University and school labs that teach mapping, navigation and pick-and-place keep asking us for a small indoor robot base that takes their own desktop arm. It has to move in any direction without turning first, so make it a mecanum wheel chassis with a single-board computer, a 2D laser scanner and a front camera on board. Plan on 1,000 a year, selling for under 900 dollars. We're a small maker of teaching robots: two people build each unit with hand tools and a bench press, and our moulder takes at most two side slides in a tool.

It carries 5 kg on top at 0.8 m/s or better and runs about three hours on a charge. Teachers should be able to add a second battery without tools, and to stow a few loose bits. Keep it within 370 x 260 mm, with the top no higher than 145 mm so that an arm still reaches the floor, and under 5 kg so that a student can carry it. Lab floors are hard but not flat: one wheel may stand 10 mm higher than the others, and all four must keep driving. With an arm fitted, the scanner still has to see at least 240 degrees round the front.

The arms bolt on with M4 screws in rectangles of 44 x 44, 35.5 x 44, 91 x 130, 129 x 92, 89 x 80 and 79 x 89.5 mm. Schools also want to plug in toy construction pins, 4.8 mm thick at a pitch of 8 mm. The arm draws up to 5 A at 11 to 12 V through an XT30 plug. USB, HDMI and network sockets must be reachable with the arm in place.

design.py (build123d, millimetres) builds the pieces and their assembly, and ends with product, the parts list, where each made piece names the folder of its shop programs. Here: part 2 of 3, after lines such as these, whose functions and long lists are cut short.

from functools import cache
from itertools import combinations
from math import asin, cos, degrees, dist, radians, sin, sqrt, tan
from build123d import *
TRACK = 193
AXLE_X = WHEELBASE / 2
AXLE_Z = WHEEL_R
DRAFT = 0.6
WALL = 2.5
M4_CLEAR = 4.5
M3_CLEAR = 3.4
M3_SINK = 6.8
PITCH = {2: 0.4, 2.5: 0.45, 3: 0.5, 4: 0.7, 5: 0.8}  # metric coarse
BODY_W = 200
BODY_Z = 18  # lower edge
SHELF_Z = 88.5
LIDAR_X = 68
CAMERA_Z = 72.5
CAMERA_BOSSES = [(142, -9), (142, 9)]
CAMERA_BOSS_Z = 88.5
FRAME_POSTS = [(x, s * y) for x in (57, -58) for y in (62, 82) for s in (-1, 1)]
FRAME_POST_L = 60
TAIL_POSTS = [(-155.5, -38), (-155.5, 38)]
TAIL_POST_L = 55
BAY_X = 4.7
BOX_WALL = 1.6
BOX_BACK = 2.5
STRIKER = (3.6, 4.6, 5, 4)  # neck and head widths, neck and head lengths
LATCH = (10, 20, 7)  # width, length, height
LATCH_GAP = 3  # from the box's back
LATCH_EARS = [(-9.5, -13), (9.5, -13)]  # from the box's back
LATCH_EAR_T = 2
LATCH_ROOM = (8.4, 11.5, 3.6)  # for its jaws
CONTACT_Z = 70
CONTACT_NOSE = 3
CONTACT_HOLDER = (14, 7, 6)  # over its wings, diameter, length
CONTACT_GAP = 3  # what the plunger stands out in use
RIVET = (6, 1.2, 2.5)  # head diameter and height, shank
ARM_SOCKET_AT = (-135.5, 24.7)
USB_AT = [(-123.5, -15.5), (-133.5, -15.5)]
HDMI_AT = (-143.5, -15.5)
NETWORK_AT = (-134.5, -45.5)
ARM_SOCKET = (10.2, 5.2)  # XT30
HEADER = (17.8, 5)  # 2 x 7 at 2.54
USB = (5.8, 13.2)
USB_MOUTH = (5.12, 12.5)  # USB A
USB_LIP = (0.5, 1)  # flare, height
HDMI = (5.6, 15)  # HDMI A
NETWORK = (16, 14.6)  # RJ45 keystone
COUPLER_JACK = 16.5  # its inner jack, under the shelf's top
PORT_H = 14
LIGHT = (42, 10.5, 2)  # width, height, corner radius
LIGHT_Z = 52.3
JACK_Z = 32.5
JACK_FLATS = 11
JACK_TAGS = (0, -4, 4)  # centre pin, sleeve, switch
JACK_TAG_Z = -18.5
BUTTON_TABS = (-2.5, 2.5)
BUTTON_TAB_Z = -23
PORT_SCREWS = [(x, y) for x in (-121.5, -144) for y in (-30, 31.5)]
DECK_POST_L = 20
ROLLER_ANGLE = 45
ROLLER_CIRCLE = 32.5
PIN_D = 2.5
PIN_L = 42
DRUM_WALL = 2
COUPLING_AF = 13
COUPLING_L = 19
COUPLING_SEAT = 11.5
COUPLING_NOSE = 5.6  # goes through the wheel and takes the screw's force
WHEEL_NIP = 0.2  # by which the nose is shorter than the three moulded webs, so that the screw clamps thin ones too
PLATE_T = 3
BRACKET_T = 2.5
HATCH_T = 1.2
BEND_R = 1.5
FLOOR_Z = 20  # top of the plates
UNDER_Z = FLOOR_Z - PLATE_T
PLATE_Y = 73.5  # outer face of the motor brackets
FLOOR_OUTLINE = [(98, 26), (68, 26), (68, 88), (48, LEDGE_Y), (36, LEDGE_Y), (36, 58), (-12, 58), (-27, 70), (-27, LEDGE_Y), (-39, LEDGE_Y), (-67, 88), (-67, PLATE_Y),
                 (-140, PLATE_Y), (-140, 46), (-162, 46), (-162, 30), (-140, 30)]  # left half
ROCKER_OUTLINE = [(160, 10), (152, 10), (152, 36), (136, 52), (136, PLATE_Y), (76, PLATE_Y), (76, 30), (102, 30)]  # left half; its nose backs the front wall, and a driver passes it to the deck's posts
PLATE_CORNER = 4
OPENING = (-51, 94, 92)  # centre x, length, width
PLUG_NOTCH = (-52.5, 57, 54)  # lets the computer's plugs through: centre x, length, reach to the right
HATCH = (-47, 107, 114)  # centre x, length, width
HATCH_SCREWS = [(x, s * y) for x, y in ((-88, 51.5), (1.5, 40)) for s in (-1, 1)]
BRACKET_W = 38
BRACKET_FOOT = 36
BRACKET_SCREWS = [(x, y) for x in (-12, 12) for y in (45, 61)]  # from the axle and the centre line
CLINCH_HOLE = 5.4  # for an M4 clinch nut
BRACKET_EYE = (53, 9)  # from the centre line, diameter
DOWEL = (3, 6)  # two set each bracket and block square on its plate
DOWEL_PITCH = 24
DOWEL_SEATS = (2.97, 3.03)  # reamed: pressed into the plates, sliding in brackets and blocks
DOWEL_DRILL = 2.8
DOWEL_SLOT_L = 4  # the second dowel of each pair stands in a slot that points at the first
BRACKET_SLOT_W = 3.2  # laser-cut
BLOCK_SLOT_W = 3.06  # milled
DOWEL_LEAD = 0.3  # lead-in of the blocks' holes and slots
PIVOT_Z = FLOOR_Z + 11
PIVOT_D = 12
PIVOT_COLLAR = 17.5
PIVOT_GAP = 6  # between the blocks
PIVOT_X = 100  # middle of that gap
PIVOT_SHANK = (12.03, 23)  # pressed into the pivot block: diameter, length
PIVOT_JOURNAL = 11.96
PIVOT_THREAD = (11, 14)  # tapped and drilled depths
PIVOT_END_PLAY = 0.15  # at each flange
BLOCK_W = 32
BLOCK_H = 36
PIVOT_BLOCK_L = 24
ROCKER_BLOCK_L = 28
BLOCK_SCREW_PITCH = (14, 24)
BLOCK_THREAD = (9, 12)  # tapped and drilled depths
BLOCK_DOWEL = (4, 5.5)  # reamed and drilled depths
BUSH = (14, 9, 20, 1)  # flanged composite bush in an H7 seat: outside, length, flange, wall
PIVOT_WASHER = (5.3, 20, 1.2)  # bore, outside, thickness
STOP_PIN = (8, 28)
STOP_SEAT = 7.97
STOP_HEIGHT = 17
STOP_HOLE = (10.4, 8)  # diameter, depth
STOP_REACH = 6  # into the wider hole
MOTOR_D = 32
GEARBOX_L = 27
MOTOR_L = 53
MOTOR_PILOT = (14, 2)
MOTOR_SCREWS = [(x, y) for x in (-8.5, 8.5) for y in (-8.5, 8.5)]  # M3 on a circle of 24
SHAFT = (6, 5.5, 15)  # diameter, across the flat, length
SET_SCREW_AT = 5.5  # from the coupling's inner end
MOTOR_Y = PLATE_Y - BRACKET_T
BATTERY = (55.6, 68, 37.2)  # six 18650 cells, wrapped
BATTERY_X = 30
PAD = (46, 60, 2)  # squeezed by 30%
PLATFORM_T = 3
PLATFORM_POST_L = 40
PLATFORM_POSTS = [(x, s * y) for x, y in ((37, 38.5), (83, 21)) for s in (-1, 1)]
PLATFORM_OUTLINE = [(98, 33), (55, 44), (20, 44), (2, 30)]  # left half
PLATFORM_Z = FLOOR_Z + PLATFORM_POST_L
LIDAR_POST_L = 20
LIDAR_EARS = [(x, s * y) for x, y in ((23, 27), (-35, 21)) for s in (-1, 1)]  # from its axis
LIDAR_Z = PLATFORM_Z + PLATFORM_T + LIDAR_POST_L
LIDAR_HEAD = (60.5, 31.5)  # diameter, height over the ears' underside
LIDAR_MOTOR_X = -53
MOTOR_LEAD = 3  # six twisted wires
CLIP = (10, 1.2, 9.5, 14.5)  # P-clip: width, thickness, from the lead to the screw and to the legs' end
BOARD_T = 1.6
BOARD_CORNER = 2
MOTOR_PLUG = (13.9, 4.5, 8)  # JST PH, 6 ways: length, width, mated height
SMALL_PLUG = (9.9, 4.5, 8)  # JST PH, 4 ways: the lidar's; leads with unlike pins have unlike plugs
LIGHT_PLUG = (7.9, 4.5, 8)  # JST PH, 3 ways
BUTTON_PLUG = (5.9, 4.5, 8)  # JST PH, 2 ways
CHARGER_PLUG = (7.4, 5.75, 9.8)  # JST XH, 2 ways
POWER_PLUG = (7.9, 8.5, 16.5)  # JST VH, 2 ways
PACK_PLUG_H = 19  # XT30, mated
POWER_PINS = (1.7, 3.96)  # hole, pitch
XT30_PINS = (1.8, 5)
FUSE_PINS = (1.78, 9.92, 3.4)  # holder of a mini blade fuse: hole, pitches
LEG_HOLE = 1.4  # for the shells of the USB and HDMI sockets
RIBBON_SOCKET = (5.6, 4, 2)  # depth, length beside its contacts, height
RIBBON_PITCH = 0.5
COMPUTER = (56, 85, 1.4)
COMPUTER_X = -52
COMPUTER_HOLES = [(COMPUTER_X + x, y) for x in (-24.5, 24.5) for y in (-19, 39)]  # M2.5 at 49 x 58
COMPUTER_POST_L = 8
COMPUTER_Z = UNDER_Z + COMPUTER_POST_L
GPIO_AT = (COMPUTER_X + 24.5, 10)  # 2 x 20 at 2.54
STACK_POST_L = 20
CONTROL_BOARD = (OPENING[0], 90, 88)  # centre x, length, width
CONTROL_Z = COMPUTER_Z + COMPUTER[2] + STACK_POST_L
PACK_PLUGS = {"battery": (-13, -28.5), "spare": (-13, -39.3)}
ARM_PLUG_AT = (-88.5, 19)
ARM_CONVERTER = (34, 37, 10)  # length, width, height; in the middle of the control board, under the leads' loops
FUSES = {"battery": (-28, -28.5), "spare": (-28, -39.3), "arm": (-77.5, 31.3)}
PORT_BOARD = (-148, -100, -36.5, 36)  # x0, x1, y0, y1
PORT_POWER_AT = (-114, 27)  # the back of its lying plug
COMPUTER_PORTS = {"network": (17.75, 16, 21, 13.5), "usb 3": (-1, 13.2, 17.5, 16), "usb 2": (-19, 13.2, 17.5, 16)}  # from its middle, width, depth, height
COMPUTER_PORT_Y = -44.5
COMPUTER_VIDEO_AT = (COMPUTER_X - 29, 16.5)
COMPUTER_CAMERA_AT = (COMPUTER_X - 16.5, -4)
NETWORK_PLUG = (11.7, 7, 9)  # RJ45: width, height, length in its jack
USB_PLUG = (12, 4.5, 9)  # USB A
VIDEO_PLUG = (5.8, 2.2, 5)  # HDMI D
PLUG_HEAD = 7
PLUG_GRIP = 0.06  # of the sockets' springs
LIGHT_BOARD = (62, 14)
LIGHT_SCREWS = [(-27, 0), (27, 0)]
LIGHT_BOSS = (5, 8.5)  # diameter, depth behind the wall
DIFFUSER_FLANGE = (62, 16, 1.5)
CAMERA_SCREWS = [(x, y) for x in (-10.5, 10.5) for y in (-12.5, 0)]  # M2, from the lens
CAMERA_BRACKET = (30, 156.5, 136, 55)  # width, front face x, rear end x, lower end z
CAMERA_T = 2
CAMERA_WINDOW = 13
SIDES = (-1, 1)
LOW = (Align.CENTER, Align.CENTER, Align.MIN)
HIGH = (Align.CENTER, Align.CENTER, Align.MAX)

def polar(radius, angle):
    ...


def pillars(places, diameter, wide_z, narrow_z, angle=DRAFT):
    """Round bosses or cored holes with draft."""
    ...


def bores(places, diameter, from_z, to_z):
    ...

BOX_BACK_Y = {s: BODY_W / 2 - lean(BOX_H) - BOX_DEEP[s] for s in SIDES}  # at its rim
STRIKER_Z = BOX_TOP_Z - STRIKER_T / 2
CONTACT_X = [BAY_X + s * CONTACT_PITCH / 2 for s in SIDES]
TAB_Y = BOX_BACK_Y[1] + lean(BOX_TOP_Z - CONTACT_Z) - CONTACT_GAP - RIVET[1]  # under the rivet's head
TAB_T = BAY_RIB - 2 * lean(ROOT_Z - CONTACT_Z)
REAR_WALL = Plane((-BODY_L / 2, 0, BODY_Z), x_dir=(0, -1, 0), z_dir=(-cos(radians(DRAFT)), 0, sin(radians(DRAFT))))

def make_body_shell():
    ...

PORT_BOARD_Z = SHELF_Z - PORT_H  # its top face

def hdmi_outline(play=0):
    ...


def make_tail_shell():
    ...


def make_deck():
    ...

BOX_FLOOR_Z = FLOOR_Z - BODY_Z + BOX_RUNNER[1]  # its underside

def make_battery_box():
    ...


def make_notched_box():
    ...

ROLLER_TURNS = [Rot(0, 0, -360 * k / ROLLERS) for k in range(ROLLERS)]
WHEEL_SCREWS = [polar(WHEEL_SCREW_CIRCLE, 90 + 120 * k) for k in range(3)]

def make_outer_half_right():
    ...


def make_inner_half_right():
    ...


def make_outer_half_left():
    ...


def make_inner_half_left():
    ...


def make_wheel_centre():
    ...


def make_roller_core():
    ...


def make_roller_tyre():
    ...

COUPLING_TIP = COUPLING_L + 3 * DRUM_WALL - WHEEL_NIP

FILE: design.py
def make_coupling():
    with BuildPart() as coupling:
        with BuildSketch():
            RegularPolygon(COUPLING_AF / 2, 6, major_radius=False)
        extrude(amount=COUPLING_L)
        with BuildSketch(Plane.XZ):  # both ends are chamfered over the corners
            flat = COUPLING_AF / 2
            Polygon((0, 0), (flat - 0.2, 0), (flat + 1.3, 1.5), (flat + 1.3, COUPLING_L - 1.5), (flat - 0.2, COUPLING_L), (0, COUPLING_L), align=None)
        revolve(axis=Axis.Z, mode=Mode.INTERSECT)
        with Locations((0, 0, COUPLING_L)):
            Cylinder(COUPLING_NOSE / 2, COUPLING_TIP - COUPLING_L, align=LOW)
        chamfer(coupling.edges().sort_by(Axis.Z)[-1], 0.2)
        with BuildSketch(Plane.XZ):  # reamed seat for the shaft, and the M4 thread of the wheel screw
            seat = SHAFT[0] / 2
            Polygon((0, 0), (seat + 0.4, 0), (seat, 0.4), (seat, COUPLING_SEAT), (2, COUPLING_SEAT + 0.6), (2, COUPLING_TIP), (0, COUPLING_TIP), align=None)
        revolve(axis=Axis.Z, mode=Mode.SUBTRACT)
        with BuildSketch(Plane.XZ):  # M3 set screw
            with Locations((0, SET_SCREW_AT)):
                Circle(1.5)
        extrude(amount=-COUPLING_AF, mode=Mode.SUBTRACT)
    return coupling.part


# ---------------------------------------------------------------- frame

def both_halves(half):
    return half + [(x, -y) for x, y in reversed(half)]


def bracket_screws(axle):
    return [(axle * AXLE_X + x, s * y) for s in SIDES for x, y in BRACKET_SCREWS]


PIVOT_BLOCK_X = PIVOT_X - (PIVOT_GAP + PIVOT_BLOCK_L) / 2
ROCKER_BLOCK_X = PIVOT_X + (PIVOT_GAP + ROCKER_BLOCK_L) / 2
BLOCK_SCREWS = [(u * BLOCK_SCREW_PITCH[0] / 2, v * BLOCK_SCREW_PITCH[1] / 2) for u in SIDES for v in SIDES]
PIVOT_BLOCK_SCREWS = [(PIVOT_BLOCK_X + x, y) for x, y in BLOCK_SCREWS]
ROCKER_BLOCK_SCREWS = [(ROCKER_BLOCK_X + x, y) for x, y in BLOCK_SCREWS]
BRACKET_DOWELS = [(s * DOWEL_PITCH / 2, BRACKET_EYE[0] - PLATE_Y) for s in SIDES]
BLOCK_DOWELS = [(0, s * DOWEL_PITCH / 2) for s in SIDES]
FLOOR_DOWELS, ROCKER_DOWELS = ([(axle * AXLE_X + x, s * (PLATE_Y + y)) for s in SIDES for x, y in BRACKET_DOWELS] + [(block_x, y) for x, y in BLOCK_DOWELS]
                               for axle, block_x in ((-1, PIVOT_BLOCK_X), (1, ROCKER_BLOCK_X)))
LIDAR_POSTS = [(LIDAR_X + x, y) for x, y in LIDAR_EARS]


def holes(*groups):
    """Cuts round holes, given as (diameter, places), from the sketch in hand."""
    for diameter, places in groups:
        with Locations(*places):
            Circle(diameter / 2, mode=Mode.SUBTRACT)


def make_floor_plate():
    with BuildPart() as plate:
        with BuildSketch() as outline:
            Polygon(*both_halves(FLOOR_OUTLINE), align=None)
            fillet(outline.vertices(), PLATE_CORNER)
            with BuildSketch(mode=Mode.SUBTRACT) as opening:
                with Locations((OPENING[0], 0)):
                    Rectangle(*OPENING[1:])
                with Locations((PLUG_NOTCH[0], 0)):
                    Rectangle(*PLUG_NOTCH[1:], align=(Align.CENTER, Align.MAX))
                fillet(opening.vertices(), 3)
            holes((M4_CLEAR, FRAME_POSTS + TAIL_POSTS + bracket_screws(-1) + PIVOT_BLOCK_SCREWS), (M3_CLEAR, PLATFORM_POSTS), (3, HATCH_SCREWS),
                  (DOWEL_SEATS[0], FLOOR_DOWELS), (BRACKET_EYE[1], [(-AXLE_X, s * BRACKET_EYE[0]) for s in SIDES]))
        extrude(amount=PLATE_T)
    return plate.part


def make_rocker_plate():
    with BuildPart() as plate:
        with BuildSketch() as outline:
            Polygon(*both_halves(ROCKER_OUTLINE), align=None)
            fillet(outline.vertices(), PLATE_CORNER)
            holes((M4_CLEAR, bracket_screws(1) + ROCKER_BLOCK_SCREWS), (DOWEL_SEATS[0], ROCKER_DOWELS), (BRACKET_EYE[1], [(AXLE_X, s * BRACKET_EYE[0]) for s in SIDES]))
        extrude(amount=PLATE_T)
    return plate.part


def make_floor_hatch():
    with BuildPart() as hatch:
        with BuildSketch():
            with Locations((HATCH[0], 0)):
                RectangleRounded(*HATCH[1:], PLATE_CORNER)
            holes((M3_CLEAR, HATCH_SCREWS), (2.9, COMPUTER_HOLES))
        extrude(amount=HATCH_T)
    return hatch.part


def angle_section(foot, height, thickness):
    """An L with its outer corner on the origin: the foot runs along -x, the upright along +y."""
    with BuildSketch() as section:
        Polygon((0, 0), (0, height), (-thickness, height), (-thickness, thickness), (-foot, thickness), (-foot, 0), align=None)
        fillet(section.vertices().sort_by_distance((0, 0))[0], BEND_R + thickness)
        fillet(section.vertices().sort_by_distance((-thickness, thickness))[0], BEND_R)
    return section.sketch


def make_motor_bracket():
    """The outer corner lies along x, the foot runs toward -y."""
    axis_z = AXLE_Z - FLOOR_Z
    with BuildPart() as bracket:
        with BuildSketch(Plane.YZ):
            add(angle_section(BRACKET_FOOT, axis_z + BRACKET_W, BRACKET_T))
        extrude(amount=BRACKET_W / 2, both=True)
        with BuildSketch(Plane.XZ):
            Rectangle(BRACKET_W, axis_z, align=(Align.CENTER, Align.MIN))
            with Locations((0, axis_z)):
                Circle(BRACKET_W / 2)
            holes((MOTOR_PILOT[0] + 0.2, [(0, axis_z)]), (M3_CLEAR, [(x, axis_z + z) for x, z in MOTOR_SCREWS]))
        extrude(amount=BRACKET_FOOT, mode=Mode.INTERSECT)
        fillet(bracket.edges().filter_by(Axis.Z).group_by(Axis.Y)[0], PLATE_CORNER)
        with BuildSketch():
            with Locations(*[(x, y - PLATE_Y) for x, y in BRACKET_SCREWS]):
                Circle(CLINCH_HOLE / 2)
            with Locations((0, BRACKET_EYE[0] - PLATE_Y)):
                Circle(BRACKET_EYE[1] / 2)
            with Locations(BRACKET_DOWELS[0]):
                Circle(DOWEL_SEATS[1] / 2)
            with Locations(BRACKET_DOWELS[1]):
                SlotOverall(DOWEL_SLOT_L, BRACKET_SLOT_W)
        extrude(amount=BRACKET_T, mode=Mode.SUBTRACT)
    return bracket.part


def make_camera_bracket():
    """Hangs from the roof: the outer corner lies along y, the flange runs toward -x."""
    wide, front_x, rear_x, low_z = CAMERA_BRACKET
    lens = CAMERA_Z - CAMERA_BOSS_Z
    with BuildPart() as bracket:
        with BuildSketch(Plane((0, 0, 0), x_dir=(1, 0, 0), z_dir=(0, 1, 0))):
            add(angle_section(front_x - rear_x, CAMERA_BOSS_Z - low_z, CAMERA_T))
        extrude(amount=wide / 2, both=True)
        fillet(bracket.edges().filter_by(Axis.Z).group_by(Axis.X)[0] + bracket.edges().filter_by(Axis.X).group_by(Axis.Z)[0], 2)
        with BuildSketch(Plane.YZ):
            with Locations((0, lens)):
                Circle(CAMERA_WINDOW / 2)
                with Locations(*CAMERA_SCREWS):
                    Circle(1)  # M2
        extrude(amount=-CAMERA_T, mode=Mode.SUBTRACT)
        add(bores([(x - front_x, y) for x, y in CAMERA_BOSSES], M3_CLEAR, 0, -CAMERA_T), mode=Mode.SUBTRACT)
    return bracket.part


def block(length):
    """A block that stands on z = 0 with four M4 threads and a hole and a slot for its dowels, for the pivot along x."""
    with BuildPart() as blank:
        Box(length, BLOCK_W, BLOCK_H, align=LOW)
        add(bores(BLOCK_SCREWS, 4, 0, BLOCK_THREAD[0]) + bores(BLOCK_SCREWS, 3.3, 0, BLOCK_THREAD[1]), mode=Mode.SUBTRACT)
        add(bores(BLOCK_DOWELS[:1], DOWEL_SEATS[1], 0, BLOCK_DOWEL[0]) + bores(BLOCK_DOWELS, DOWEL_DRILL, 0, BLOCK_DOWEL[1]), mode=Mode.SUBTRACT)
        add(pillars(BLOCK_DOWELS[:1], DOWEL[0] + 2 * DOWEL_LEAD, 0, 2 * DOWEL_LEAD, 45), mode=Mode.SUBTRACT)  # lead-in
        with BuildSketch():
            with Locations(BLOCK_DOWELS[1]):
                SlotOverall(DOWEL_SLOT_L, BLOCK_SLOT_W, rotation=90)
        extrude(amount=BLOCK_DOWEL[0], mode=Mode.SUBTRACT)
        chamfer(blank.edges(Select.LAST).group_by(Axis.Z)[0], DOWEL_LEAD)
    return blank.part


def bored(profile, height):
    """A bore along x at that height, from its (x, radius) profile."""
    with BuildPart() as bore:
        with BuildSketch(Plane.XY.offset(height)):
            Polygon((profile[0][0], 0), (profile[-1][0], 0), *reversed(profile), align=None)
        revolve(axis=Axis((0, 0, height), (1, 0, 0)))
    return bore.part


def make_pivot_block():
    end, seat, pin = PIVOT_BLOCK_L / 2, PIVOT_D / 2, STOP_SEAT / 2
    with BuildPart() as piece:
        add(block(PIVOT_BLOCK_L))
        add(bored([(-end, seat + 0.3), (0.3 - end, seat), (end - 0.3, seat), (end, seat + 0.3)], PIVOT_Z - FLOOR_Z), mode=Mode.SUBTRACT)
        add(bored([(-end, pin + 0.3), (0.3 - end, pin), (end - 0.3, pin), (end, pin + 0.3)], PIVOT_Z - FLOOR_Z + STOP_HEIGHT), mode=Mode.SUBTRACT)
    return piece.part


def make_rocker_block():
    end, seat, lead, stop = ROCKER_BLOCK_L / 2, BUSH[0] / 2, BUSH[3], STOP_HOLE[0] / 2
    with BuildPart() as piece:
        add(block(ROCKER_BLOCK_L))
        add(bored([(-end, seat + lead), (lead - end, seat), (end - lead, seat), (end, seat + lead)], PIVOT_Z - FLOOR_Z), mode=Mode.SUBTRACT)
        add(bored([(-end, stop + 0.3), (0.3 - end, stop), (STOP_HOLE[1] - end, stop)], PIVOT_Z - FLOOR_Z + STOP_HEIGHT), mode=Mode.SUBTRACT)
    return piece.part


COLLAR_ENDS = (-PIVOT_GAP / 2, PIVOT_GAP / 2 - BUSH[3] - PIVOT_END_PLAY)
PIN_ENDS = (COLLAR_ENDS[0] - PIVOT_SHANK[1], PIVOT_GAP / 2 + ROCKER_BLOCK_L + BUSH[3] + PIVOT_END_PLAY)


def make_pivot_pin():
    """The washer is screwed tight on the pin's end; the rocker keeps its end play between washer and collar."""
    (rear, front), (behind, ahead) = PIN_ENDS, COLLAR_ENDS
    shank, collar, journal = PIVOT_SHANK[0] / 2, PIVOT_COLLAR / 2, PIVOT_JOURNAL / 2
    with BuildPart() as pin:
        with BuildSketch(Plane.XZ):
            Polygon((0, rear), (shank - 0.5, rear), (shank, rear + 0.5), (shank, behind), (collar, behind), (collar, ahead), (journal, ahead), (journal, front - 0.5), (journal - 0.5, front), (0, front), align=None)
        revolve(axis=Axis.Z)
        add(bores([(0, 0)], 5, front, front - PIVOT_THREAD[0]) + bores([(0, 0)], 4.2, front, front - PIVOT_THREAD[1]), mode=Mode.SUBTRACT)  # M5
    return pin.part


def make_lidar_platform():
    with BuildPart() as platform:
        with BuildSketch() as outline:
            Polygon(*both_halves(PLATFORM_OUTLINE), align=None)
            fillet(outline.vertices(), PLATE_CORNER)
            holes((M3_CLEAR, PLATFORM_POSTS + LIDAR_POSTS))
        extrude(amount=PLATFORM_T)
        add(pillars(LIDAR_POSTS, M3_SINK, 0, (M3_SINK - M3_CLEAR) / 2, 45), mode=Mode.SUBTRACT)  # flush heads over the battery
    return platform.part


def make_battery_pad():
    with BuildPart() as pad:
        with BuildSketch():
            RectangleRounded(PAD[0], PAD[1], PLATE_CORNER)
        extrude(amount=PAD[2])
    return pad.part


# ---------------------------------------------------------------- boards and light

def power_pins(x, y):
    return [(x, y + s * POWER_PINS[1] / 2) for s in SIDES]


def xt30_pins(*plugs):
    return [(x + s * XT30_PINS[1] / 2, y) for x, y in plugs for s in SIDES]


def make_control_board():
    with BuildPart() as board:
        with BuildSketch():
            with Locations((CONTROL_BOARD[0], 0)):
                RectangleRounded(*CONTROL_BOARD[1:], BOARD_CORNER)
            clips = [(x + u * FUSE_PINS[1] / 2, y + v * FUSE_PINS[2] / 2) for x, y in FUSES.values() for u in SIDES for v in SIDES]
            holes((2.7, COMPUTER_HOLES), (POWER_PINS[0], power_pins(*ARM_PLUG_AT)), (XT30_PINS[0], xt30_pins(*PACK_PLUGS.values())), (FUSE_PINS[0], clips))
        extrude(amount=BOARD_T)
    return board.part


def make_port_board():
    x0, x1, y0, y1 = PORT_BOARD
    with BuildPart() as board:
        with BuildSketch():
            with Locations(((x0 + x1) / 2, (y0 + y1) / 2)):
                RectangleRounded(x1 - x0, y1 - y0, BOARD_CORNER)
            legs = [(x, y + s * wide / 2) for places, wide in ((USB_AT, USB[1]), ([HDMI_AT], HDMI[1])) for x, y in places for s in SIDES]
            holes((3.2, PORT_SCREWS), (POWER_PINS[0], power_pins(*PORT_POWER_AT)), (LEG_HOLE, legs), (XT30_PINS[0], xt30_pins(ARM_SOCKET_AT)))
        extrude(amount=BOARD_T)
    return board.part


def make_light_board():
    with BuildPart() as board:
        with BuildSketch():
            RectangleRounded(*LIGHT_BOARD, BOARD_CORNER)
            holes((2.7, LIGHT_SCREWS))
        extrude(amount=BOARD_T)
    return board.part


def make_diffuser():
    """z outward; the flange is glued to the inside of the rear wall, on z = 0."""
    with BuildPart() as diffuser:
        with BuildSketch():
            RectangleRounded(*DIFFUSER_FLANGE[:2], 2)
        extrude(amount=-DIFFUSER_FLANGE[2])
        with BuildSketch():
            RectangleRounded(LIGHT[0] - 0.4, LIGHT[1] - 0.4, LIGHT[2] - 0.2)
        extrude(amount=1, taper=2)
        add(pillars(LIGHT_SCREWS, LIGHT_BOSS[0], -DIFFUSER_FLANGE[2], -LIGHT_BOSS[1], 1))
        add(bores(LIGHT_SCREWS, 1.9, -LIGHT_BOSS[1], -DIFFUSER_FLANGE[2]), mode=Mode.SUBTRACT)
    return diffuser.part


# ---------------------------------------------------------------- bought units

def turned(*profile):
    """A solid of revolution about z from its (radius, z) outline."""
    with BuildPart() as piece:
        with BuildSketch(Plane.XZ):
            Polygon(*profile, align=None)
        revolve(axis=Axis.Z)
    return piece.part


def make_gearmotor():
    """The gearbox's face lies on z = 0; the six-way plug is on +y."""
    r = MOTOR_D / 2
    with BuildPart() as case:
        add(turned((0, MOTOR_PILOT[1]), (MOTOR_PILOT[0] / 2 - 0.3, MOTOR_PILOT[1]), (MOTOR_PILOT[0] / 2, MOTOR_PILOT[1] - 0.3), (MOTOR_PILOT[0] / 2, 0), (r - 0.5, 0), (r, -0.5),
                   (r, -7), (r - 0.4, -7.3), (r, -7.6), (r, 3 - GEARBOX_L), (r - 0.4, 2.7 - GEARBOX_L), (r, 2.4 - GEARBOX_L), (r, -GEARBOX_L), (0, -GEARBOX_L)))
        add(bores(MOTOR_SCREWS, 3, 0, -6) + bores([(0, 0)], SHAFT[0] + 0.06, MOTOR_PILOT[1], -12), mode=Mode.SUBTRACT)
    return case.part


def make_motor_can():
    """Stator can, and the cap over driver and Hall sensors."""
    r = MOTOR_D / 2
    with BuildPart() as can:
        add(turned((0, -GEARBOX_L), (r - 0.5, -GEARBOX_L), (r - 0.5, 7 - MOTOR_L), (r - 1, 7 - MOTOR_L), (r - 1, 1 - MOTOR_L), (r - 2, -MOTOR_L), (0, -MOTOR_L)))
        with Locations((0, r, 3.5 - MOTOR_L)):
            Box(14, 8, 4.5)
    return can.part


def make_motor_shaft():
    d, flat, length = SHAFT
    with BuildPart() as shaft:
        add(turned((0, -12), (d / 2 - 0.01, -12), (d / 2 - 0.01, length - 0.4), (d / 2 - 0.4, length), (0, length)))
        with Locations((0, flat, 4)):
            Box(d, d, length, align=LOW, mode=Mode.SUBTRACT)
    return shaft.part


def make_battery():
    with BuildPart() as pack:
        Box(*BATTERY, align=LOW)
        fillet(pack.edges().filter_by(Axis.Y), 8)
        fillet(pack.faces().filter_by(Axis.Y).edges(), 1.5)
    return pack.part


def make_lidar_base():
    r = LIDAR_HEAD[0] / 2
    with BuildPart() as base:
        with BuildSketch():
            with BuildLine():
                CenterArc((0, 0), r, 0, 360)
            make_face()
            Polygon((-10, r - 1.8), (LIDAR_MOTOR_X - 4, 12.4), (LIDAR_MOTOR_X - 4, -12.4), (-10, 1.8 - r), align=None)
            with Locations((LIDAR_MOTOR_X, 0)):
                Circle(13)
        extrude(amount=6)
        with BuildSketch():
            for x, y in LIDAR_EARS:
                SlotCenterPoint((0.7 * x, 0.7 * y), (x, y), 8)
        extrude(amount=3)
        add(bores(LIDAR_EARS, 6.4, 3, 6) + bores(LIDAR_EARS, M3_CLEAR, 0, 3) + bores([(0, 0)], 20.06, 1, 6), mode=Mode.SUBTRACT)
        add(bores([(LIDAR_MOTOR_X, 0)], 24, 0, -7.3) + bores([(LIDAR_MOTOR_X, 0)], 10, 6, 10.5))  # motor and its pulley
        with Locations((-23, 0, 0)):
            Box(4.5, 10, 4, align=HIGH)  # four-way plug
    return base.part


def make_lidar_belt():
    with BuildPart() as belt:
        with BuildSketch(Plane.XY.offset(7.5)):
            for grow, mode in ((1.5, Mode.ADD), (0, Mode.SUBTRACT)):
                big, small = 27.1 + grow, 5 + grow
                along = (big - small) / -LIDAR_MOTOR_X
                across = sqrt(1 - along ** 2)
                with BuildLine():
                    ThreePointArc((-big * along, -big * across), (big, 0), (-big * along, big * across))
                    Line((-big * along, big * across), (LIDAR_MOTOR_X - small * along, small * across))
                    ThreePointArc((LIDAR_MOTOR_X - small * along, small * across), (LIDAR_MOTOR_X - small, 0), (LIDAR_MOTOR_X - small * along, -small * across))
                    Line((LIDAR_MOTOR_X - small * along, -small * across), (-big * along, -big * across))
                make_face(mode=mode)
        extrude(amount=1.5)
    return belt.part


def make_lidar_head():
    r, top = LIDAR_HEAD[0] / 2, LIDAR_HEAD[1]
    with BuildPart() as head:
        add(turned((0, 1), (10, 1), (10, 6.4), (27, 6.4), (27, 10.5), (r, 10.5), (r - 0.5, top - 2), (r - 2.5, top), (0, top)))
        with BuildSketch(Plane.YZ.offset(r - 7)):  # laser and receiver
            with Locations((-11, 23.5), (11, 23.5)):
                Circle(4.5)
        extrude(amount=8, mode=Mode.SUBTRACT)
    return head.part


def make_computer():
    with BuildPart() as board:
        with BuildSketch():
            with Locations((COMPUTER_X, 0)):
                RectangleRounded(*COMPUTER[:2], 3)
            holes((2.7, COMPUTER_HOLES))
        extrude(amount=COMPUTER[2])
    return board.part

def make_computer_parts():
    """Network and USB sockets, heat sink, video and camera sockets and the header, on the computer's top face."""
    with BuildPart() as parts:
        for name, (x, wide, deep, high) in COMPUTER_PORTS.items():
            with Locations((COMPUTER_X + x, COMPUTER_PORT_Y, 0)):
                Box(wide, deep, high, align=(Align.CENTER, Align.MIN, Align.MIN))
                plug, heights = (NETWORK_PLUG, [7]) if name == "network" else (USB_PLUG, [4, 12])
                with Locations(*[(0, 0, z) for z in heights]):
                    Box(plug[0] - PLUG_GRIP, 2 * plug[2], plug[1] - PLUG_GRIP, mode=Mode.SUBTRACT)
        with Locations((COMPUTER_X + 4.5, 13, 0)):
            Box(15, 15, 3, align=LOW)
            with GridLocations(3.5, 0, 5, 1):
                Box(1, 15, 10, align=LOW)
        with Locations(*[(COMPUTER_VIDEO_AT[0], y, 1.6) for y in (3, COMPUTER_VIDEO_AT[1], 31.3)]):
            Box(7, 7.5, 3.2, align=(Align.MIN, Align.CENTER, Align.CENTER))
            Box(2 * VIDEO_PLUG[2], VIDEO_PLUG[0] - PLUG_GRIP, VIDEO_PLUG[1] - PLUG_GRIP, mode=Mode.SUBTRACT)
        with Locations(COMPUTER_CAMERA_AT):
            Box(21, 3, 5.5, align=LOW)
        with Locations(GPIO_AT):
            Box(5, 50.8, 2.5, align=LOW)
            with GridLocations(2.54, 0, 2, 1):
                Box(0.64, 48.9, 8.5, align=LOW)
        with Locations((COMPUTER_X, 0, 0)):
            Box(COMPUTER[0] - 12, 2, 0.4, align=LOW)
            Box(2, COMPUTER[1] - 12, 0.4, align=LOW)
        with Locations((COMPUTER_X - 1, -30, 0), (COMPUTER_X - 3, 16.5, 0), (COMPUTER_X - 3, 3, 0), (COMPUTER_X - 3, 31.3, 0), (COMPUTER_X + 2, -4, 0)):
            Box(44, 2, 0.4, align=LOW)
    return parts.part


def lead_plug(wide, high, long):
    """The plug of a flat lead; its head bears on the socket's mouth at z = 0."""
    with BuildPart() as plug:
        Box(wide, high, long, align=HIGH)
        chamfer(plug.edges().group_by(Axis.Z)[0], 0.3)
        with BuildSketch():
            RectangleRounded(wide + 2, high + 0.8, 1)
        extrude(amount=PLUG_HEAD)
    return plug.part


def make_stacking_socket():
    """2 x 20 at 2.54; it hangs under z = 0."""
    with BuildPart() as socket:
        Box(5, 50.8, STACK_POST_L - 2.5, align=HIGH)
        with Locations((0, 0, 2.5 - STACK_POST_L)):
            with GridLocations(2.54, 0, 2, 1):
                Box(0.7, 49, 6.5, align=LOW, mode=Mode.SUBTRACT)
    return socket.part


def make_camera():
    """z along its view; its four spacers bear on the bracket at z = 0."""
    with BuildPart() as camera:
        with Locations((0, -2.5, -2)):
            Box(25, 24, 1, align=HIGH)
        add(bores(CAMERA_SCREWS, 3.8, -2, 0))
        with Locations((0, 0, -2)):
            Box(8.5, 8.5, 5.5, align=LOW)
        add(turned((0, 0), (3.6, 0), (3.6, 9.2), (3.2, 9.6), (2, 9.6), (1.2, 9), (0, 9.2)))
        with Locations((0, 6.5, -3)):
            Box(20, 5, 2.5, align=HIGH)  # socket of the flat cable
        add(bores(CAMERA_SCREWS, 2.2, -3, 0), mode=Mode.SUBTRACT)
    return camera.part


def plug_pair(length, width, height):
    """A keyed header with its plug in it; the row of contacts lies along y."""
    with BuildPart() as pair:
        Box(width, length, 0.7 * height, align=LOW)
        Box(width - 1, length - 1, height, align=LOW)
        with Locations((width / 2 - 0.3, 0, 0.4 * height)):
            Box(1, length / 3, 0.5 * height, align=LOW)  # key and latch
    return pair.part


def make_motor_plug():
    return plug_pair(*MOTOR_PLUG)


def make_power_plug():
    return plug_pair(*POWER_PLUG)


def make_small_plug():
    return plug_pair(*SMALL_PLUG)


def make_light_plug():
    return plug_pair(*LIGHT_PLUG)


def make_button_plug():
    return plug_pair(*BUTTON_PLUG)


def make_charger_plug():
    return plug_pair(*CHARGER_PLUG)


def make_arm_converter():
    with BuildPart() as module:
        Box(*ARM_CONVERTER, align=LOW)
        chamfer(module.edges().group_by(Axis.Z)[-1], 0.5)
    return module.part


def xt30_outline():
    with BuildSketch() as outline:
        Rectangle(*ARM_SOCKET)
        fillet(outline.vertices().group_by(Axis.X)[0], 2)
        fillet(outline.vertices().group_by(Axis.X)[-1], 0.6)
    return outline.sketch


def make_pack_plug():
    """An XT30 pair; its contacts lie along x."""
    with BuildPart() as pair:
        extrude(xt30_outline(), amount=PACK_PLUG_H)
        with Locations(*[(0, s * ARM_SOCKET[1] / 2, PACK_PLUG_H - 4) for s in SIDES]):  # grips
            Box(6, 1, 3, mode=Mode.SUBTRACT)
    return pair.part


def make_ribbon_socket(ways):
    """The flat cable enters from +x."""
    deep, ends, high = RIBBON_SOCKET
    with BuildPart() as socket:
        Box(deep, ways * RIBBON_PITCH + ends, high, align=LOW)
        with Locations((deep / 2, 0, high / 2)):
            Box(2, (ways + 1) * RIBBON_PITCH + 0.1, 0.4, mode=Mode.SUBTRACT)
    return socket.part


def make_usb_socket():
    flare, lip = USB_LIP
    neck = PORT_H - lip
    with BuildPart() as shell:
        with BuildSketch():
            RectangleRounded(*USB, 0.6)
        extrude(amount=neck)
        Box(*USB_MOUTH, neck, align=LOW, mode=Mode.SUBTRACT)
        for plane, outside, inside, long in zip((Plane.XZ, Plane.YZ), USB, USB_MOUTH, USB_MOUTH[::-1]):  # four flared lips
            with BuildSketch(plane):
                Polygon((inside / 2, neck), (outside / 2, neck), (outside / 2 + flare, PORT_H), (inside / 2 + flare, PORT_H), align=None)
                mirror(about=Plane.YZ)
            extrude(amount=long / 2 - 0.6, both=True)
    return shell.part


def make_usb_tongue():
    with BuildPart() as tongue:
        Box(*USB_MOUTH, PORT_H - 9, align=LOW)
        with Locations((-1, 0, PORT_H - 9)):
            Box(1.84, 11.1, 8.6, align=LOW)
    return tongue.part


def make_hdmi_socket():
    with BuildPart() as shell:
        extrude(hdmi_outline(), amount=PORT_H)
        extrude(hdmi_outline(-1).moved(Pos(0, 0, PORT_H)), amount=-7, mode=Mode.SUBTRACT)  # HDMI A
        Box(1.3, 10.8, PORT_H - 1, align=LOW)
    return shell.part


def make_arm_socket():
    with BuildPart() as socket:
        extrude(xt30_outline(), amount=PORT_H + 0.5)
        with BuildSketch(Plane.XY.offset(PORT_H + 0.5)):  # XT30, with its two pins
            RectangleRounded(ARM_SOCKET[0] - 1.4, ARM_SOCKET[1] - 1.4, 1.3)
            holes((2, [(-2.5, 0), (2.5, 0)]))
        extrude(amount=-6, mode=Mode.SUBTRACT)
    return socket.part


def make_header():
    with BuildPart() as header:
        Box(*HEADER, PORT_H, align=LOW)
        with Locations((0, 0, PORT_H)):
            with GridLocations(2.54, 2.54, 7, 2):
                Box(1.1, 1.1, 6.5, align=HIGH, mode=Mode.SUBTRACT)
    return header.part


def make_network_coupler():
    """Its flange lies on the shelf at z = 0; the inner jack faces +x."""
    with BuildPart() as coupler:
        Box(*NETWORK, 22, align=HIGH)
        Box(NETWORK[0] + 1.5, NETWORK[1] + 2, 2, align=LOW)
        with Locations((1, 0, 0)):
            Box(9, NETWORK[1] + 4, 1.2, align=LOW)  # side ears
            Box(NETWORK[0] + 2, 9, 1.2, align=LOW)  # front tab
        with Locations((-NETWORK[0] / 2 - 4, 0, 0)):
            Box(4, 11, 0.8, align=(Align.MIN, Align.CENTER, Align.MIN))  # tab of its latch
        with Locations((0, 0, 2)):
            Box(7, 11.8, 13, align=HIGH, mode=Mode.SUBTRACT)  # RJ45
            with Locations((4, 0, 0)):
                Box(4, 6.2, 13, align=HIGH, mode=Mode.SUBTRACT)
        with Locations((NETWORK[0] / 2, 0, -COUPLER_JACK)):
            Box(2 * NETWORK_PLUG[2], NETWORK_PLUG[0] - PLUG_GRIP, NETWORK_PLUG[1] - PLUG_GRIP, mode=Mode.SUBTRACT)
        with BuildSketch(Plane.XZ):  # barbs under the shelf
            for s in SIDES:
                Polygon((s * (NETWORK[0] / 2 - 1), -WALL), (s * (NETWORK[0] / 2 + 0.6), -WALL), (s * (NETWORK[0] / 2 - 1), -WALL - 8), align=None)
        extrude(amount=4.5, both=True)
    return coupler.part


def panel_nut(height, bore, rotation=0):
    """As sold, for a panel of 2."""
    with BuildPart() as nut:
        with BuildSketch(Plane.XY.offset(-2)):
            RegularPolygon(7, 6, major_radius=False, rotation=rotation)
            Circle(bore / 2, mode=Mode.SUBTRACT)
        extrude(amount=-height)
    return nut.part


def make_power_button():
    with BuildPart() as body:
        add(turned((0, -2.6), (4.6, -2.6), (4.6, 1.5), (6.2, 1.5), (7, 0.7), (7, 0), (6, 0), (6, -12), (5, -12), (5, -18), (0, -18)))
        with Locations(*[(x, 0, BUTTON_TAB_Z) for x in BUTTON_TABS]):
            Box(0.5, 2.2, 5, align=LOW)
            with Locations(Location((0, 0, 2), (0, 90, 0))):
                Cylinder(0.6, 1, mode=Mode.SUBTRACT)
    return body.part


def make_button_cap():
    with BuildPart() as cap:
        with Locations((0, 0, -1)):
            Cylinder(4.5, 2.8, align=LOW)
        fillet(cap.edges().sort_by(Axis.Z)[-1], 0.25)
    return cap.part


def make_charging_jack():
    with BuildPart() as jack:
        Cylinder(6, 14, align=HIGH)
        Box(12, JACK_FLATS, 28, mode=Mode.INTERSECT)
        Cylinder(6.9, 2, align=LOW)
        chamfer(jack.edges().group_by(Axis.Z)[-1], 0.5)
        add(bores([(0, 0)], 6.3, 2, -8), mode=Mode.SUBTRACT)  # for a 5.5 x 2.5 plug
    return jack.part


def make_jack_contacts():
    with BuildPart() as metal:
        add(bores([(0, 0)], 2.45, -8, 1))
        fillet(metal.edges().group_by(Axis.Z)[-1], 0.735)
        with Locations(*[(0, y, JACK_TAG_Z) for y in JACK_TAGS]):
            Box(2.2, 0.4, 4.5, align=LOW)
            with Locations(Location((0, 0, 1.575), (90, 0, 0))):
                Cylinder(0.616, 2, mode=Mode.SUBTRACT)
    return metal.part


def jaw_foot(side):
    """The block by which the case holds a jaw."""
    with BuildPart() as foot:
        with Locations((side * (LATCH_ROOM[0] / 2 - 1.2), -LATCH_GAP - LATCH_ROOM[1], 0)):
            Box(2.4, 1.5, 5.2, align=(Align.CENTER, Align.MIN, Align.CENTER))
    return foot.part


def make_push_latch():
    """The case; the origin lies at the root of the box's striker."""
    wide, long, high = LATCH
    with BuildPart() as case:
        with Locations((0, -LATCH_GAP, 0)):
            Box(wide, long, high, align=(Align.CENTER, Align.MAX, Align.CENTER))
        with BuildSketch(Plane.XY.offset(high / 2)):
            with Locations((0, LATCH_EARS[0][1])):
                SlotCenterToCenter(2 * LATCH_EARS[1][0], 7)
            holes((3.2, LATCH_EARS))
        extrude(amount=-LATCH_EAR_T)
        with Locations((0, -LATCH_GAP, 0)):
            Box(*LATCH_ROOM, align=(Align.CENTER, Align.MAX, Align.CENTER), mode=Mode.SUBTRACT)
        add([jaw_foot(s) for s in SIDES], mode=Mode.SUBTRACT)
    return case.part


def make_latch_jaw():
    """A springy arm, hooked behind the striker's head."""
    neck, head, neck_l, head_l = STRIKER
    mouth, foot, arm = -LATCH_GAP - 0.1, -LATCH_GAP - LATCH_ROOM[1], head / 2 + 0.3
    with BuildPart() as jaw:
        with BuildSketch():
            Polygon((arm, foot), (arm + 0.9, foot), (arm + 0.9, mouth), (arm + 0.4, mouth), (neck / 2 + 0.05, 0.8 - neck_l), (neck / 2 + 0.05, 0.45 - neck_l), (arm, -0.3 - neck_l), align=None)
        extrude(amount=LATCH_ROOM[2] / 2 - 0.2, both=True)
        add(jaw_foot(1))
    return jaw.part


def make_bush():
    """The flange's underside lies on z = 0; the strip's joint is at +y."""
    outside, length, flange, wall = BUSH
    bore, low = PIVOT_D / 2, wall - length
    with BuildPart() as bush:
        add(turned((bore, low), (outside / 2 - 0.2, low), (outside / 2, low + 0.6), (outside / 2, 0), (flange / 2, 0), (flange / 2, wall), (bore, wall)))
        fillet(bush.edges().group_by(Axis.Z)[-1].sort_by(SortBy.RADIUS)[0], 0.9 * wall)
        Box(0.2, flange, 2 * length, align=(Align.CENTER, Align.MIN, Align.CENTER), mode=Mode.SUBTRACT)
    return bush.part


def make_contact_holder():
    """Its wings lie on the inside of the box's back, at z = 0, and its nose goes through."""
    wings, d, long = CONTACT_HOLDER
    with BuildPart() as holder:
        add(turned((0, -long), (d / 2 - 0.5, -long), (d / 2, 0.5 - long), (d / 2, 0), (CONTACT_NOSE / 2, 0), (CONTACT_NOSE / 2, BOX_BACK), (0, BOX_BACK)))
        Box(wings, 4, 1.5, align=HIGH)
        add(bores([(0, 0)], 2.06, BOX_BACK, 0.8 - long), mode=Mode.SUBTRACT)
    return holder.part


def make_contact_plunger():
    tip = BOX_BACK + CONTACT_GAP
    return turned((0, -2), (1, -2), (1, tip - 0.5), (0.5, tip), (0, tip))


def make_contact_rivet():
    """Its shank is upset behind the tab, and ends in a solder tail."""
    head, high, r = RIVET[0] / 2, RIVET[1], RIVET[2] / 2
    return turned((0, high), (head - 0.6, high), (head, high - 0.5), (head, 0), (r, 0), (r, -TAB_T), (r + 0.7, -TAB_T), (r + 0.5, -TAB_T - 0.6), (0.6, -TAB_T - 0.7), (0.6, -TAB_T - 2.5), (0, -TAB_T - 2.5))


def make_lead_clip():
    """The lead runs along y above x = 0; the screw is at +x."""
    wide, t, screw_x, end_x = CLIP
    loop, bend = (MOTOR_LEAD + t) / 2, 1 + t / 2
    lead_z, leg_z = loop + t / 2, 1.5 * t + 0.2
    fall = asin((lead_z - leg_z - bend) / (loop + bend))
    bend_x = (loop + bend) * cos(fall)
    with BuildPart() as clip:
        with BuildLine(Plane.XZ) as path:
            Line((end_x, t / 2), (0, t / 2))
            CenterArc((0, lead_z), loop, -90, -270 - degrees(fall))
            CenterArc((bend_x, leg_z + bend), bend, 180 - degrees(fall), 90 + degrees(fall))
            Line((bend_x, leg_z), (end_x, leg_z))
        with BuildSketch(Plane((end_x, 0, t / 2), x_dir=(0, 1, 0), z_dir=(-1, 0, 0))):
            Rectangle(wide, t)
        sweep(path=path.line)
        add(bores([(screw_x, 0)], 4.4, 0, 3 * t), mode=Mode.SUBTRACT)
        fillet(clip.edges().filter_by(Axis.Z).group_by(Axis.X)[-1], 0.4 * wide)
    return clip.part


def screw(d, length, head_d, head_h, key, crown=None):
    """The head bears on z = 0; crown is the diameter of a domed head's top."""
    top = [(head_d / 2, 0.3 * head_h), (0.4 * head_d, 0.72 * head_h), (crown / 2, head_h)] if crown else [(head_d / 2, 0.9 * head_h), (head_d / 2 - 0.1 * head_h, head_h)]
    with BuildPart() as piece:
        add(turned((0, -length), (0.38 * d, -length), (d / 2, 0.12 * d - length), (d / 2, 0), (head_d / 2, 0), *top, (0, head_h)))
        with BuildSketch(Plane.XY.offset(head_h)):
            RegularPolygon(key / 2, 6, major_radius=False)
        extrude(amount=-0.6 * head_h, mode=Mode.SUBTRACT)
    return piece.part


def pan_screw(d, length, head_d, head_h, point=0.12):
    with BuildPart() as piece:
        add(turned((0, -length), (d / 2 - min(point, 0.4) * d, -length), (d / 2, point * d - length), (d / 2, 0), (head_d / 2, 0), (head_d / 2, 0.5 * head_h), (0.3 * head_d, head_h), (0, head_h)))
        with Locations((0, 0, head_h)):
            with PolarLocations(0, 2, angular_range=180):
                Box(0.5 * head_d, 0.12 * head_d, 0.6 * head_h, align=HIGH, mode=Mode.SUBTRACT)
    return piece.part


def socketed(piece, key, depth):
    with BuildPart() as driven:
        add(piece)
        with BuildSketch():
            RegularPolygon(key / 2, 6, major_radius=False)
        extrude(amount=-depth, mode=Mode.SUBTRACT)
    return driven.part


def ring(bore, outside, low, high):
    return turned((bore / 2, low), (outside / 2, low), (outside / 2, high), (bore / 2, high))


def dowel(d, length):
    return turned((0, 0), (0.4 * d, 0), (d / 2, 0.1 * d), (d / 2, length - 0.1 * d), (0.4 * d, length), (0, length))


def standoff(d, length, flats, stud=0):
    """Stands on z = 0, with a thread in its top, and a thread or a stud at its foot."""
    pitch = PITCH[d]
    with BuildPart() as post:
        Cylinder(0.59 * flats, length, align=LOW)
        chamfer(post.edges().filter_by(GeomType.CIRCLE), 0.08 * flats)
        with BuildSketch():
            RegularPolygon(flats / 2, 6, major_radius=False, rotation=30)
        extrude(amount=length, mode=Mode.INTERSECT)
        add(bores([(0, 0)], d, length, length - thread_depth(d, stud)), mode=Mode.SUBTRACT)
        if stud:
            add(bores([(0, 0)], d - 1.3 * pitch, 0, -1.5 * pitch) + bores([(0, 0)], d, -1.5 * pitch, -stud))
            chamfer(post.edges().group_by(Axis.Z)[0], 0.6 * pitch)
        else:
            add(bores([(0, 0)], d, 0, thread_depth(d, stud)), mode=Mode.SUBTRACT)
    return post.part


def thread_depth(d, stud):
    return 2 * d if stud else 8


# ---------------------------------------------------------------- places

# name: side, axle, hand, angle of the wheel, angle of its centre
WHEELS = {"front right": (-1, 1, 1, 0, 55), "rear left": (1, -1, 1, 10, 0), "front left": (1, 1, -1, 20, 0), "rear right": (-1, -1, -1, -16, 0)}
UP, DOWN, AHEAD, BACK, LEFT, RIGHT = [0, 0, 1], [0, 0, -1], [1, 0, 0], [-1, 0, 0], [0, 1, 0], [0, -1, 0]
OVER = Rot(0, 180, 0)
CAMERA_X = CAMERA_BRACKET[1] - CAMERA_T
COMPUTER_TOP = COMPUTER_Z + COMPUTER[2]
CONTROL_TOP = CONTROL_Z + BOARD_T
BATTERY_Z = FLOOR_Z + (PLATFORM_POST_L - BATTERY[2]) / 2
STOP_Z = PIVOT_Z + STOP_HEIGHT
ROCKER_ENDS = (ROCKER_BLOCK_X - ROCKER_BLOCK_L / 2, ROCKER_BLOCK_X + ROCKER_BLOCK_L / 2)
PIVOT_FRONT_X = PIVOT_X + PIN_ENDS[1]
LEAD_PLUG_AT = (BAY_X, BOX_BACK_Y[1] + BOX_BACK + 3.5, BODY_Z + BOX_FLOOR_Z + BOX_WALL)
PLATFORM_TOP = PLATFORM_Z + PLATFORM_T
CLIP_POSTS = PLATFORM_POSTS[:2]
CLIP_TOP = PLATFORM_TOP + 2 * CLIP[1] + 0.2


def on_side(side, x, y, z):
    """z points out of that side of the robot, y up."""
    return Location(Plane((x, side * y, z), x_dir=(-side, 0, 0), z_dir=(0, side, 0)))


def along_x(x, y, z):
    return Location(Plane((x, y, z), x_dir=(0, 1, 0), z_dir=(1, 0, 0)))


def on_rear_wall(z, depth=0):
    return Location(REAR_WALL) * Pos(0, z - BODY_Z, -depth)


def above(places, z):
    return [Pos(x, y, z) for x, y in places]


def beneath(places, z):
    return [Pos(x, y, z) * OVER for x, y in places]


def way(place, direction=(0, 0, 1)):
    return [round(v, 5) for v in (place * Pos(*direction)).position - place.position]


def point(place, x=0, y=0, z=0):
    return [round(v, 3) for v in (place * Pos(x, y, z)).position]


def copies(name, count, first=1):
    return [f"{name}-{n}" for n in range(first, first + count)]


def put(names, direction=None, travel=30):
    step = {"put": [names] if isinstance(names, str) else names}
    return {**step, "from": direction, "travel": travel} if direction else step


def built(name, steps, direction=None, travel=30):
    """A group that is built aside, and the step that puts it in."""
    return [{"group": name, "steps": steps}, put("@" + name, direction, travel)]


def thread(d, pitch, start, end, male=False):
    return {"male": male, "d": d, "pitch": pitch, "from": list(start), "to": list(end)}


def bought_standoff(d, length, flats, grams, stud=0):
    depth, pitch = thread_depth(d, stud), PITCH[d]
    foot = thread(d, pitch, (0, 0, -1.5 * pitch), (0, 0, -stud), True) if stud else thread(d, pitch, (0, 0, 0), (0, 0, depth))
    name = f"male-female hexagon standoff M{d} x {length} + {stud}" if stud else f"hexagon standoff M{d} x {length}, female-female"
    return {"bought": f"{name}, {flats} across flats, brass", "material": "brass", "finish": "brass", "grams": grams, "threads": [foot, thread(d, pitch, (0, 0, length), (0, 0, length - depth))]}


def cable(d, colour, *through, on="chassis", start=None):
    """Each stop is a point on that body and the cable's heading there; start is the first one's body, if another."""
    return {"d": d, "finish": f"{colour} plastic", "through": [[start if start and not k else on, list(at), list(heading)] for k, (at, heading) in enumerate(through)]}


def on_board(at, height, dx=0, dy=0):
    """Where a lead enters its plug on the control board."""
    return at[0] + dx, at[1] + dy, CONTROL_TOP + height


def bow(at, toward, radius, arriving=False):
    """The stops of a quarter circle between a lead's upright end and its level run, which lies toward (x, y)."""
    u, v, _ = Vector(*toward).normalized() * radius
    stops = [([round(n, 2) for n in (at[0] + u * (1 - c), at[1] + v * (1 - c), at[2] + radius * s)], [round(n / radius, 3) for n in (u * s, v * s, radius * c)])
             for c, s in (polar(1, angle) for angle in (0, 45, 90))]
    return [(place, [-n for n in heading]) for place, heading in reversed(stops)] if arriving else stops


def u_turn(at, toward, radius):
    """The stops of a level half circle that bulges toward (x, y) and ends at that point; it begins on the left, or with a negative radius on the right."""
    ahead = Vector(*toward).normalized()
    aside = ahead.rotate(Axis.Z, 90 if radius > 0 else -90)
    return [([round(n, 2) for n in Vector(*at) + (aside * (1 + c) + ahead * s) * abs(radius)], [round(n, 3) for n in ahead * c - aside * s]) for c, s in (polar(1, 45 * k) for k in range(5))]


def service_loop(at, toward, rise, reach, radius):
    """A lead's last stops: it runs reach past its plug, turns back and bows down into it."""
    return u_turn(Vector(*at) + Vector(*toward).normalized() * reach + Vector(0, 0, rise), toward, radius) + bow(at, toward, rise, True)


def into_port_board(at):
    return (at[0] + RIBBON_SOCKET[0] / 2, at[1], PORT_BOARD_Z + RIBBON_SOCKET[2] / 2), BACK


motors = [on_side(side, axle * AXLE_X, MOTOR_Y, AXLE_Z) for side, axle, *_ in WHEELS.values()]
hubs = [on_side(side, axle * AXLE_X, TRACK / 2, AXLE_Z) * Rot(0, 0, turn) for side, axle, hand, turn, _ in WHEELS.values()]
couplings = [hub * Pos(0, 0, -DRUM_WALL - COUPLING_L) for hub in hubs]
set_screws = [coupling * Pos(0, COUPLING_AF / 2, SET_SCREW_AT) * Rot(-90, 0, 0) for coupling in couplings]
rollers = [hub * turn * Pos(0, ROLLER_CIRCLE, 0) * Rot(0, wheel[2] * ROLLER_ANGLE, 0) for hub, wheel in zip(hubs, WHEELS.values()) for turn in ROLLER_TURNS]
right_box, left_box = (Pos(BAY_X, s * BODY_W / 2, BODY_Z) * Rot(0, 0, 90 - 90 * s) for s in SIDES)
latches = [Pos(BAY_X, s * BOX_BACK_Y[s], STRIKER_Z) * Rot(0, 0, 90 - 90 * s) for s in SIDES]
contacts = [Pos(x, TAB_Y + RIVET[1], CONTACT_Z) * Rot(90 + DRAFT, 0, 0) * Pos(0, 0, -BOX_BACK - CONTACT_GAP) for x in CONTACT_X]
rivets = [on_side(1, x, TAB_Y, CONTACT_Z) for x in CONTACT_X]
clips = [Pos(x, y - s * CLIP[2], PLATFORM_TOP) * Rot(0, 0, 90 * s) for (x, y), s in zip(CLIP_POSTS, SIDES)]
diffuser, jack, camera = on_rear_wall(LIGHT_Z, WALL), on_rear_wall(JACK_Z), along_x(CAMERA_X, 0, CAMERA_Z)
light_board = diffuser * Pos(0, 0, -LIGHT_BOSS[1] - BOARD_T)
lidar = Pos(LIDAR_X, 0, LIDAR_Z)
port_power = Pos(*PORT_POWER_AT, PORT_BOARD_Z + POWER_PLUG[1] / 2) * Rot(0, 90, 0) * Rot(0, 0, 180)
network_plugs = [on_side(-1, COMPUTER_X + COMPUTER_PORTS["network"][0], -COMPUTER_PORT_Y, COMPUTER_TOP + 7), along_x(NETWORK_AT[0] + NETWORK[0] / 2, NETWORK_AT[1], SHELF_Z - COUPLER_JACK)]
usb_plugs = [on_side(-1, COMPUTER_X + COMPUTER_PORTS[port][0], -COMPUTER_PORT_Y, COMPUTER_TOP + 12) for port in ("usb 3", "usb 2")]
video_plug = along_x(*COMPUTER_VIDEO_AT, COMPUTER_TOP + 1.6) * OVER

if __name__ == "__main__":
    gearmotor, motor_can, motor_shaft, bracket, coupling = make_gearmotor(), make_motor_can(), make_motor_shaft(), make_motor_bracket(), make_coupling()
    outer_right, inner_right, outer_left, inner_left = make_outer_half_right(), make_inner_half_right(), make_outer_half_left(), make_inner_half_left()
    centre, core, tyre, pin = make_wheel_centre(), make_roller_core(), make_roller_tyre(), dowel(PIN_D, PIN_L)
    m4_button = {length: screw(4, length, 7.6, 2.2, 2.5, 3.1) for length in (8, 10)}
    m3_button = {length: screw(3, length, 5.7, 1.65, 2, 2.3) for length in (5, 6, 8, 10)}
    m4_cap = {length: screw(4, length, 7, 4, 3) for length in (8, 12)}
    m5_cap, m25_pan, m2_pan = screw(5, 10, 8.5, 5, 4), pan_screw(2.5, 5, 5, 2.1), pan_screw(2, 5, 4, 1.6)
    tapping, small_tapping = pan_screw(2.9, 9.5, 5.5, 2.4, 0.8), pan_screw(2.2, 6.5, 4.2, 1.8, 0.8)
    m3_sunk = socketed(turned((0, -8), (1.2, -8), (1.5, -7.7), (1.5, -1.86), (3.36, 0), (0, 0)), 2, 1.5)
    set_screw = socketed(turned((0, -4), (1.15, -4), (1.5, -3.64), (1.5, 0), (0, 0)), 1.5, 1.5)
    clinch_nut, small_washer = turned((2, -0.9), (CLINCH_HOLE / 2, -0.9), (CLINCH_HOLE / 2, 0), (3.95, 0), (3.95, 2), (2, 2)), ring(3.2, 7, 0, 0.5)
    m4_insert, long_insert, m3_insert = ring(4, 5, -6, 0), ring(4, 5, -8, 0), ring(3, 4, -5, 0)
    bush, locating_dowel = make_bush(), dowel(*DOWEL)
    frame_post, tail_post, deck_post = standoff(4, FRAME_POST_L, 7, 8), standoff(4, TAIL_POST_L, 7, 8), standoff(3, DECK_POST_L, 5.5, 6)
    platform_post, lidar_post = standoff(3, PLATFORM_POST_L, 5.5), standoff(3, LIDAR_POST_L, 5.5)
    computer_post, stack_post = standoff(2.5, COMPUTER_POST_L, 5, 6), standoff(2.5, STACK_POST_L, 5)
    pad, clip, latch, jaw = make_battery_pad(), make_lead_clip(), make_push_latch(), make_latch_jaw()
    holder, plunger, rivet = make_contact_holder(), make_contact_plunger(), make_contact_rivet()
    motor_plug, pack_plug, power_plug, light_plug = make_motor_plug(), make_pack_plug(), make_power_plug(), make_light_plug()
    ribbon_socket, narrow_socket, usb_socket, usb_tongue = make_ribbon_socket(20), make_ribbon_socket(10), make_usb_socket(), make_usb_tongue()
    assembly = Compound(children=[
        Pos(0, 0, UNDER_Z) * make_floor_plate(),  # Floor plate-1
        Pos(0, 0, UNDER_Z) * make_rocker_plate(),  # Rocker plate-1
        Location() * make_body_shell(),  # Body shell-1
        Location() * make_tail_shell(),  # Tail shell-1
        Location() * make_deck(),  # Deck-1
        left_box * make_battery_box(),  # Battery box-1
        right_box * make_notched_box(),  # Notched box-1
        *[hub * outer_right for hub in hubs[:2]],  # Outer half right
        *[hub * OVER * inner_right for hub in hubs[:2]],  # Inner half right
        *[hub * outer_left for hub in hubs[2:]],  # Outer half left
        *[hub * OVER * inner_left for hub in hubs[2:]],  # Inner half left
        *[hub * Rot(0, 0, wheel[4]) * centre for hub, wheel in zip(hubs, WHEELS.values())],  # Wheel centre
        *[roller * core for roller in rollers],  # Roller core
        *[roller * tyre for roller in rollers],  # Roller tyre
        *[roller * Pos(0, 0, -PIN_L / 2) * pin for roller in rollers],  # Roller pin
        *[hub * place * tapping for hub in hubs for place in beneath(WHEEL_SCREWS, -DRUM_WALL)],  # Rim screw
        *[place * Pos(0, 0, COUPLING_TIP + WHEEL_NIP) * m4_cap[12] for place in couplings],  # Wheel screw
        *[place * coupling for place in couplings],  # Coupling
        *[place * set_screw for place in set_screws],  # Set screw
        *[place * gearmotor for place in motors],  # Gearbox
        *[place * motor_can for place in motors],  # Motor
        *[place * Rot(0, 0, wheel[3]) * motor_shaft for place, wheel in zip(motors, WHEELS.values())],  # Output shaft
        *[Pos(axle * AXLE_X, side * PLATE_Y, FLOOR_Z) * Rot(0, 0, 90 - 90 * side) * bracket for side, axle, *_ in WHEELS.values()],  # Motor bracket
        *[motor * place * m3_button[6] for motor in motors for place in above(MOTOR_SCREWS, BRACKET_T)],  # Motor screw
        *[place * clinch_nut for side, axle, *_ in WHEELS.values() for place in above([(axle * AXLE_X + x, side * y) for x, y in BRACKET_SCREWS], FLOOR_Z + BRACKET_T)],  # Clinch nut
        *[place * m4_button[8] for place in beneath(bracket_screws(1) + bracket_screws(-1), UNDER_Z)],  # Bracket screw
        *[place * locating_dowel for place in above(FLOOR_DOWELS + ROCKER_DOWELS, UNDER_Z)],  # Locating dowel
        Pos(PIVOT_BLOCK_X, 0, FLOOR_Z) * make_pivot_block(),  # Pivot block-1
        Pos(ROCKER_BLOCK_X, 0, FLOOR_Z) * make_rocker_block(),  # Rocker block-1
        *[place * m4_button[10] for place in beneath(ROCKER_BLOCK_SCREWS + PIVOT_BLOCK_SCREWS, UNDER_Z)],  # Block screw
        along_x(PIVOT_X, 0, PIVOT_Z) * make_pivot_pin(),  # Pivot pin-1
        along_x(ROCKER_ENDS[0] + STOP_REACH - STOP_PIN[1], 0, STOP_Z) * dowel(*STOP_PIN),  # Stop pin-1
        along_x(ROCKER_ENDS[0], 0, PIVOT_Z) * OVER * bush,  # Pivot bush-1
        along_x(ROCKER_ENDS[1], 0, PIVOT_Z) * bush,  # Pivot bush-2
        along_x(PIVOT_FRONT_X, 0, PIVOT_Z) * ring(*PIVOT_WASHER[:2], 0, PIVOT_WASHER[2]),  # Pivot washer-1
        along_x(PIVOT_FRONT_X + PIVOT_WASHER[2], 0, PIVOT_Z) * m5_cap,  # Pivot screw-1
        *[place * platform_post for place in above(PLATFORM_POSTS, FLOOR_Z)],  # Platform post
        *[place * m3_button[8] for place in beneath(PLATFORM_POSTS, UNDER_Z) + above(PLATFORM_POSTS[2:], PLATFORM_TOP)],  # Platform screw
        *[place * clip for place in clips],  # Lead clip
        *[place * small_washer for place in above(CLIP_POSTS, CLIP_TOP)],  # Clip washer
        *[place * m3_button[10] for place in above(CLIP_POSTS, CLIP_TOP + 0.5)],  # Clip screw
        *[Pos(BATTERY_X, 0, z) * pad for z in (FLOOR_Z, PLATFORM_Z - PAD[2])],  # Battery pad
        Pos(BATTERY_X, 0, BATTERY_Z) * make_battery(),  # Battery-1
        Pos(0, 0, PLATFORM_Z) * make_lidar_platform(),  # Lidar platform-1
        *[place * lidar_post for place in above(LIDAR_POSTS, PLATFORM_TOP)],  # Lidar post
        *[place * m3_sunk for place in beneath(LIDAR_POSTS, PLATFORM_Z)],  # Sunk screw
        lidar * make_lidar_base(),  # Lidar base-1
        lidar * make_lidar_belt(),  # Lidar belt-1
        lidar * make_lidar_head(),  # Lidar head-1
        *[place * m3_button[8] for place in above(LIDAR_POSTS, LIDAR_Z + 3)],  # Lidar screw
        Pos(0, 0, UNDER_Z - HATCH_T) * make_floor_hatch(),  # Floor hatch-1
        *[place * m3_button[5] for place in beneath(HATCH_SCREWS, UNDER_Z - HATCH_T)],  # Hatch screw
        *[place * computer_post for place in beneath(COMPUTER_HOLES, COMPUTER_Z)],  # Computer post
        Pos(0, 0, COMPUTER_Z) * make_computer(),  # Computer-1
        Pos(0, 0, COMPUTER_TOP) * make_computer_parts(),  # Computer sockets-1
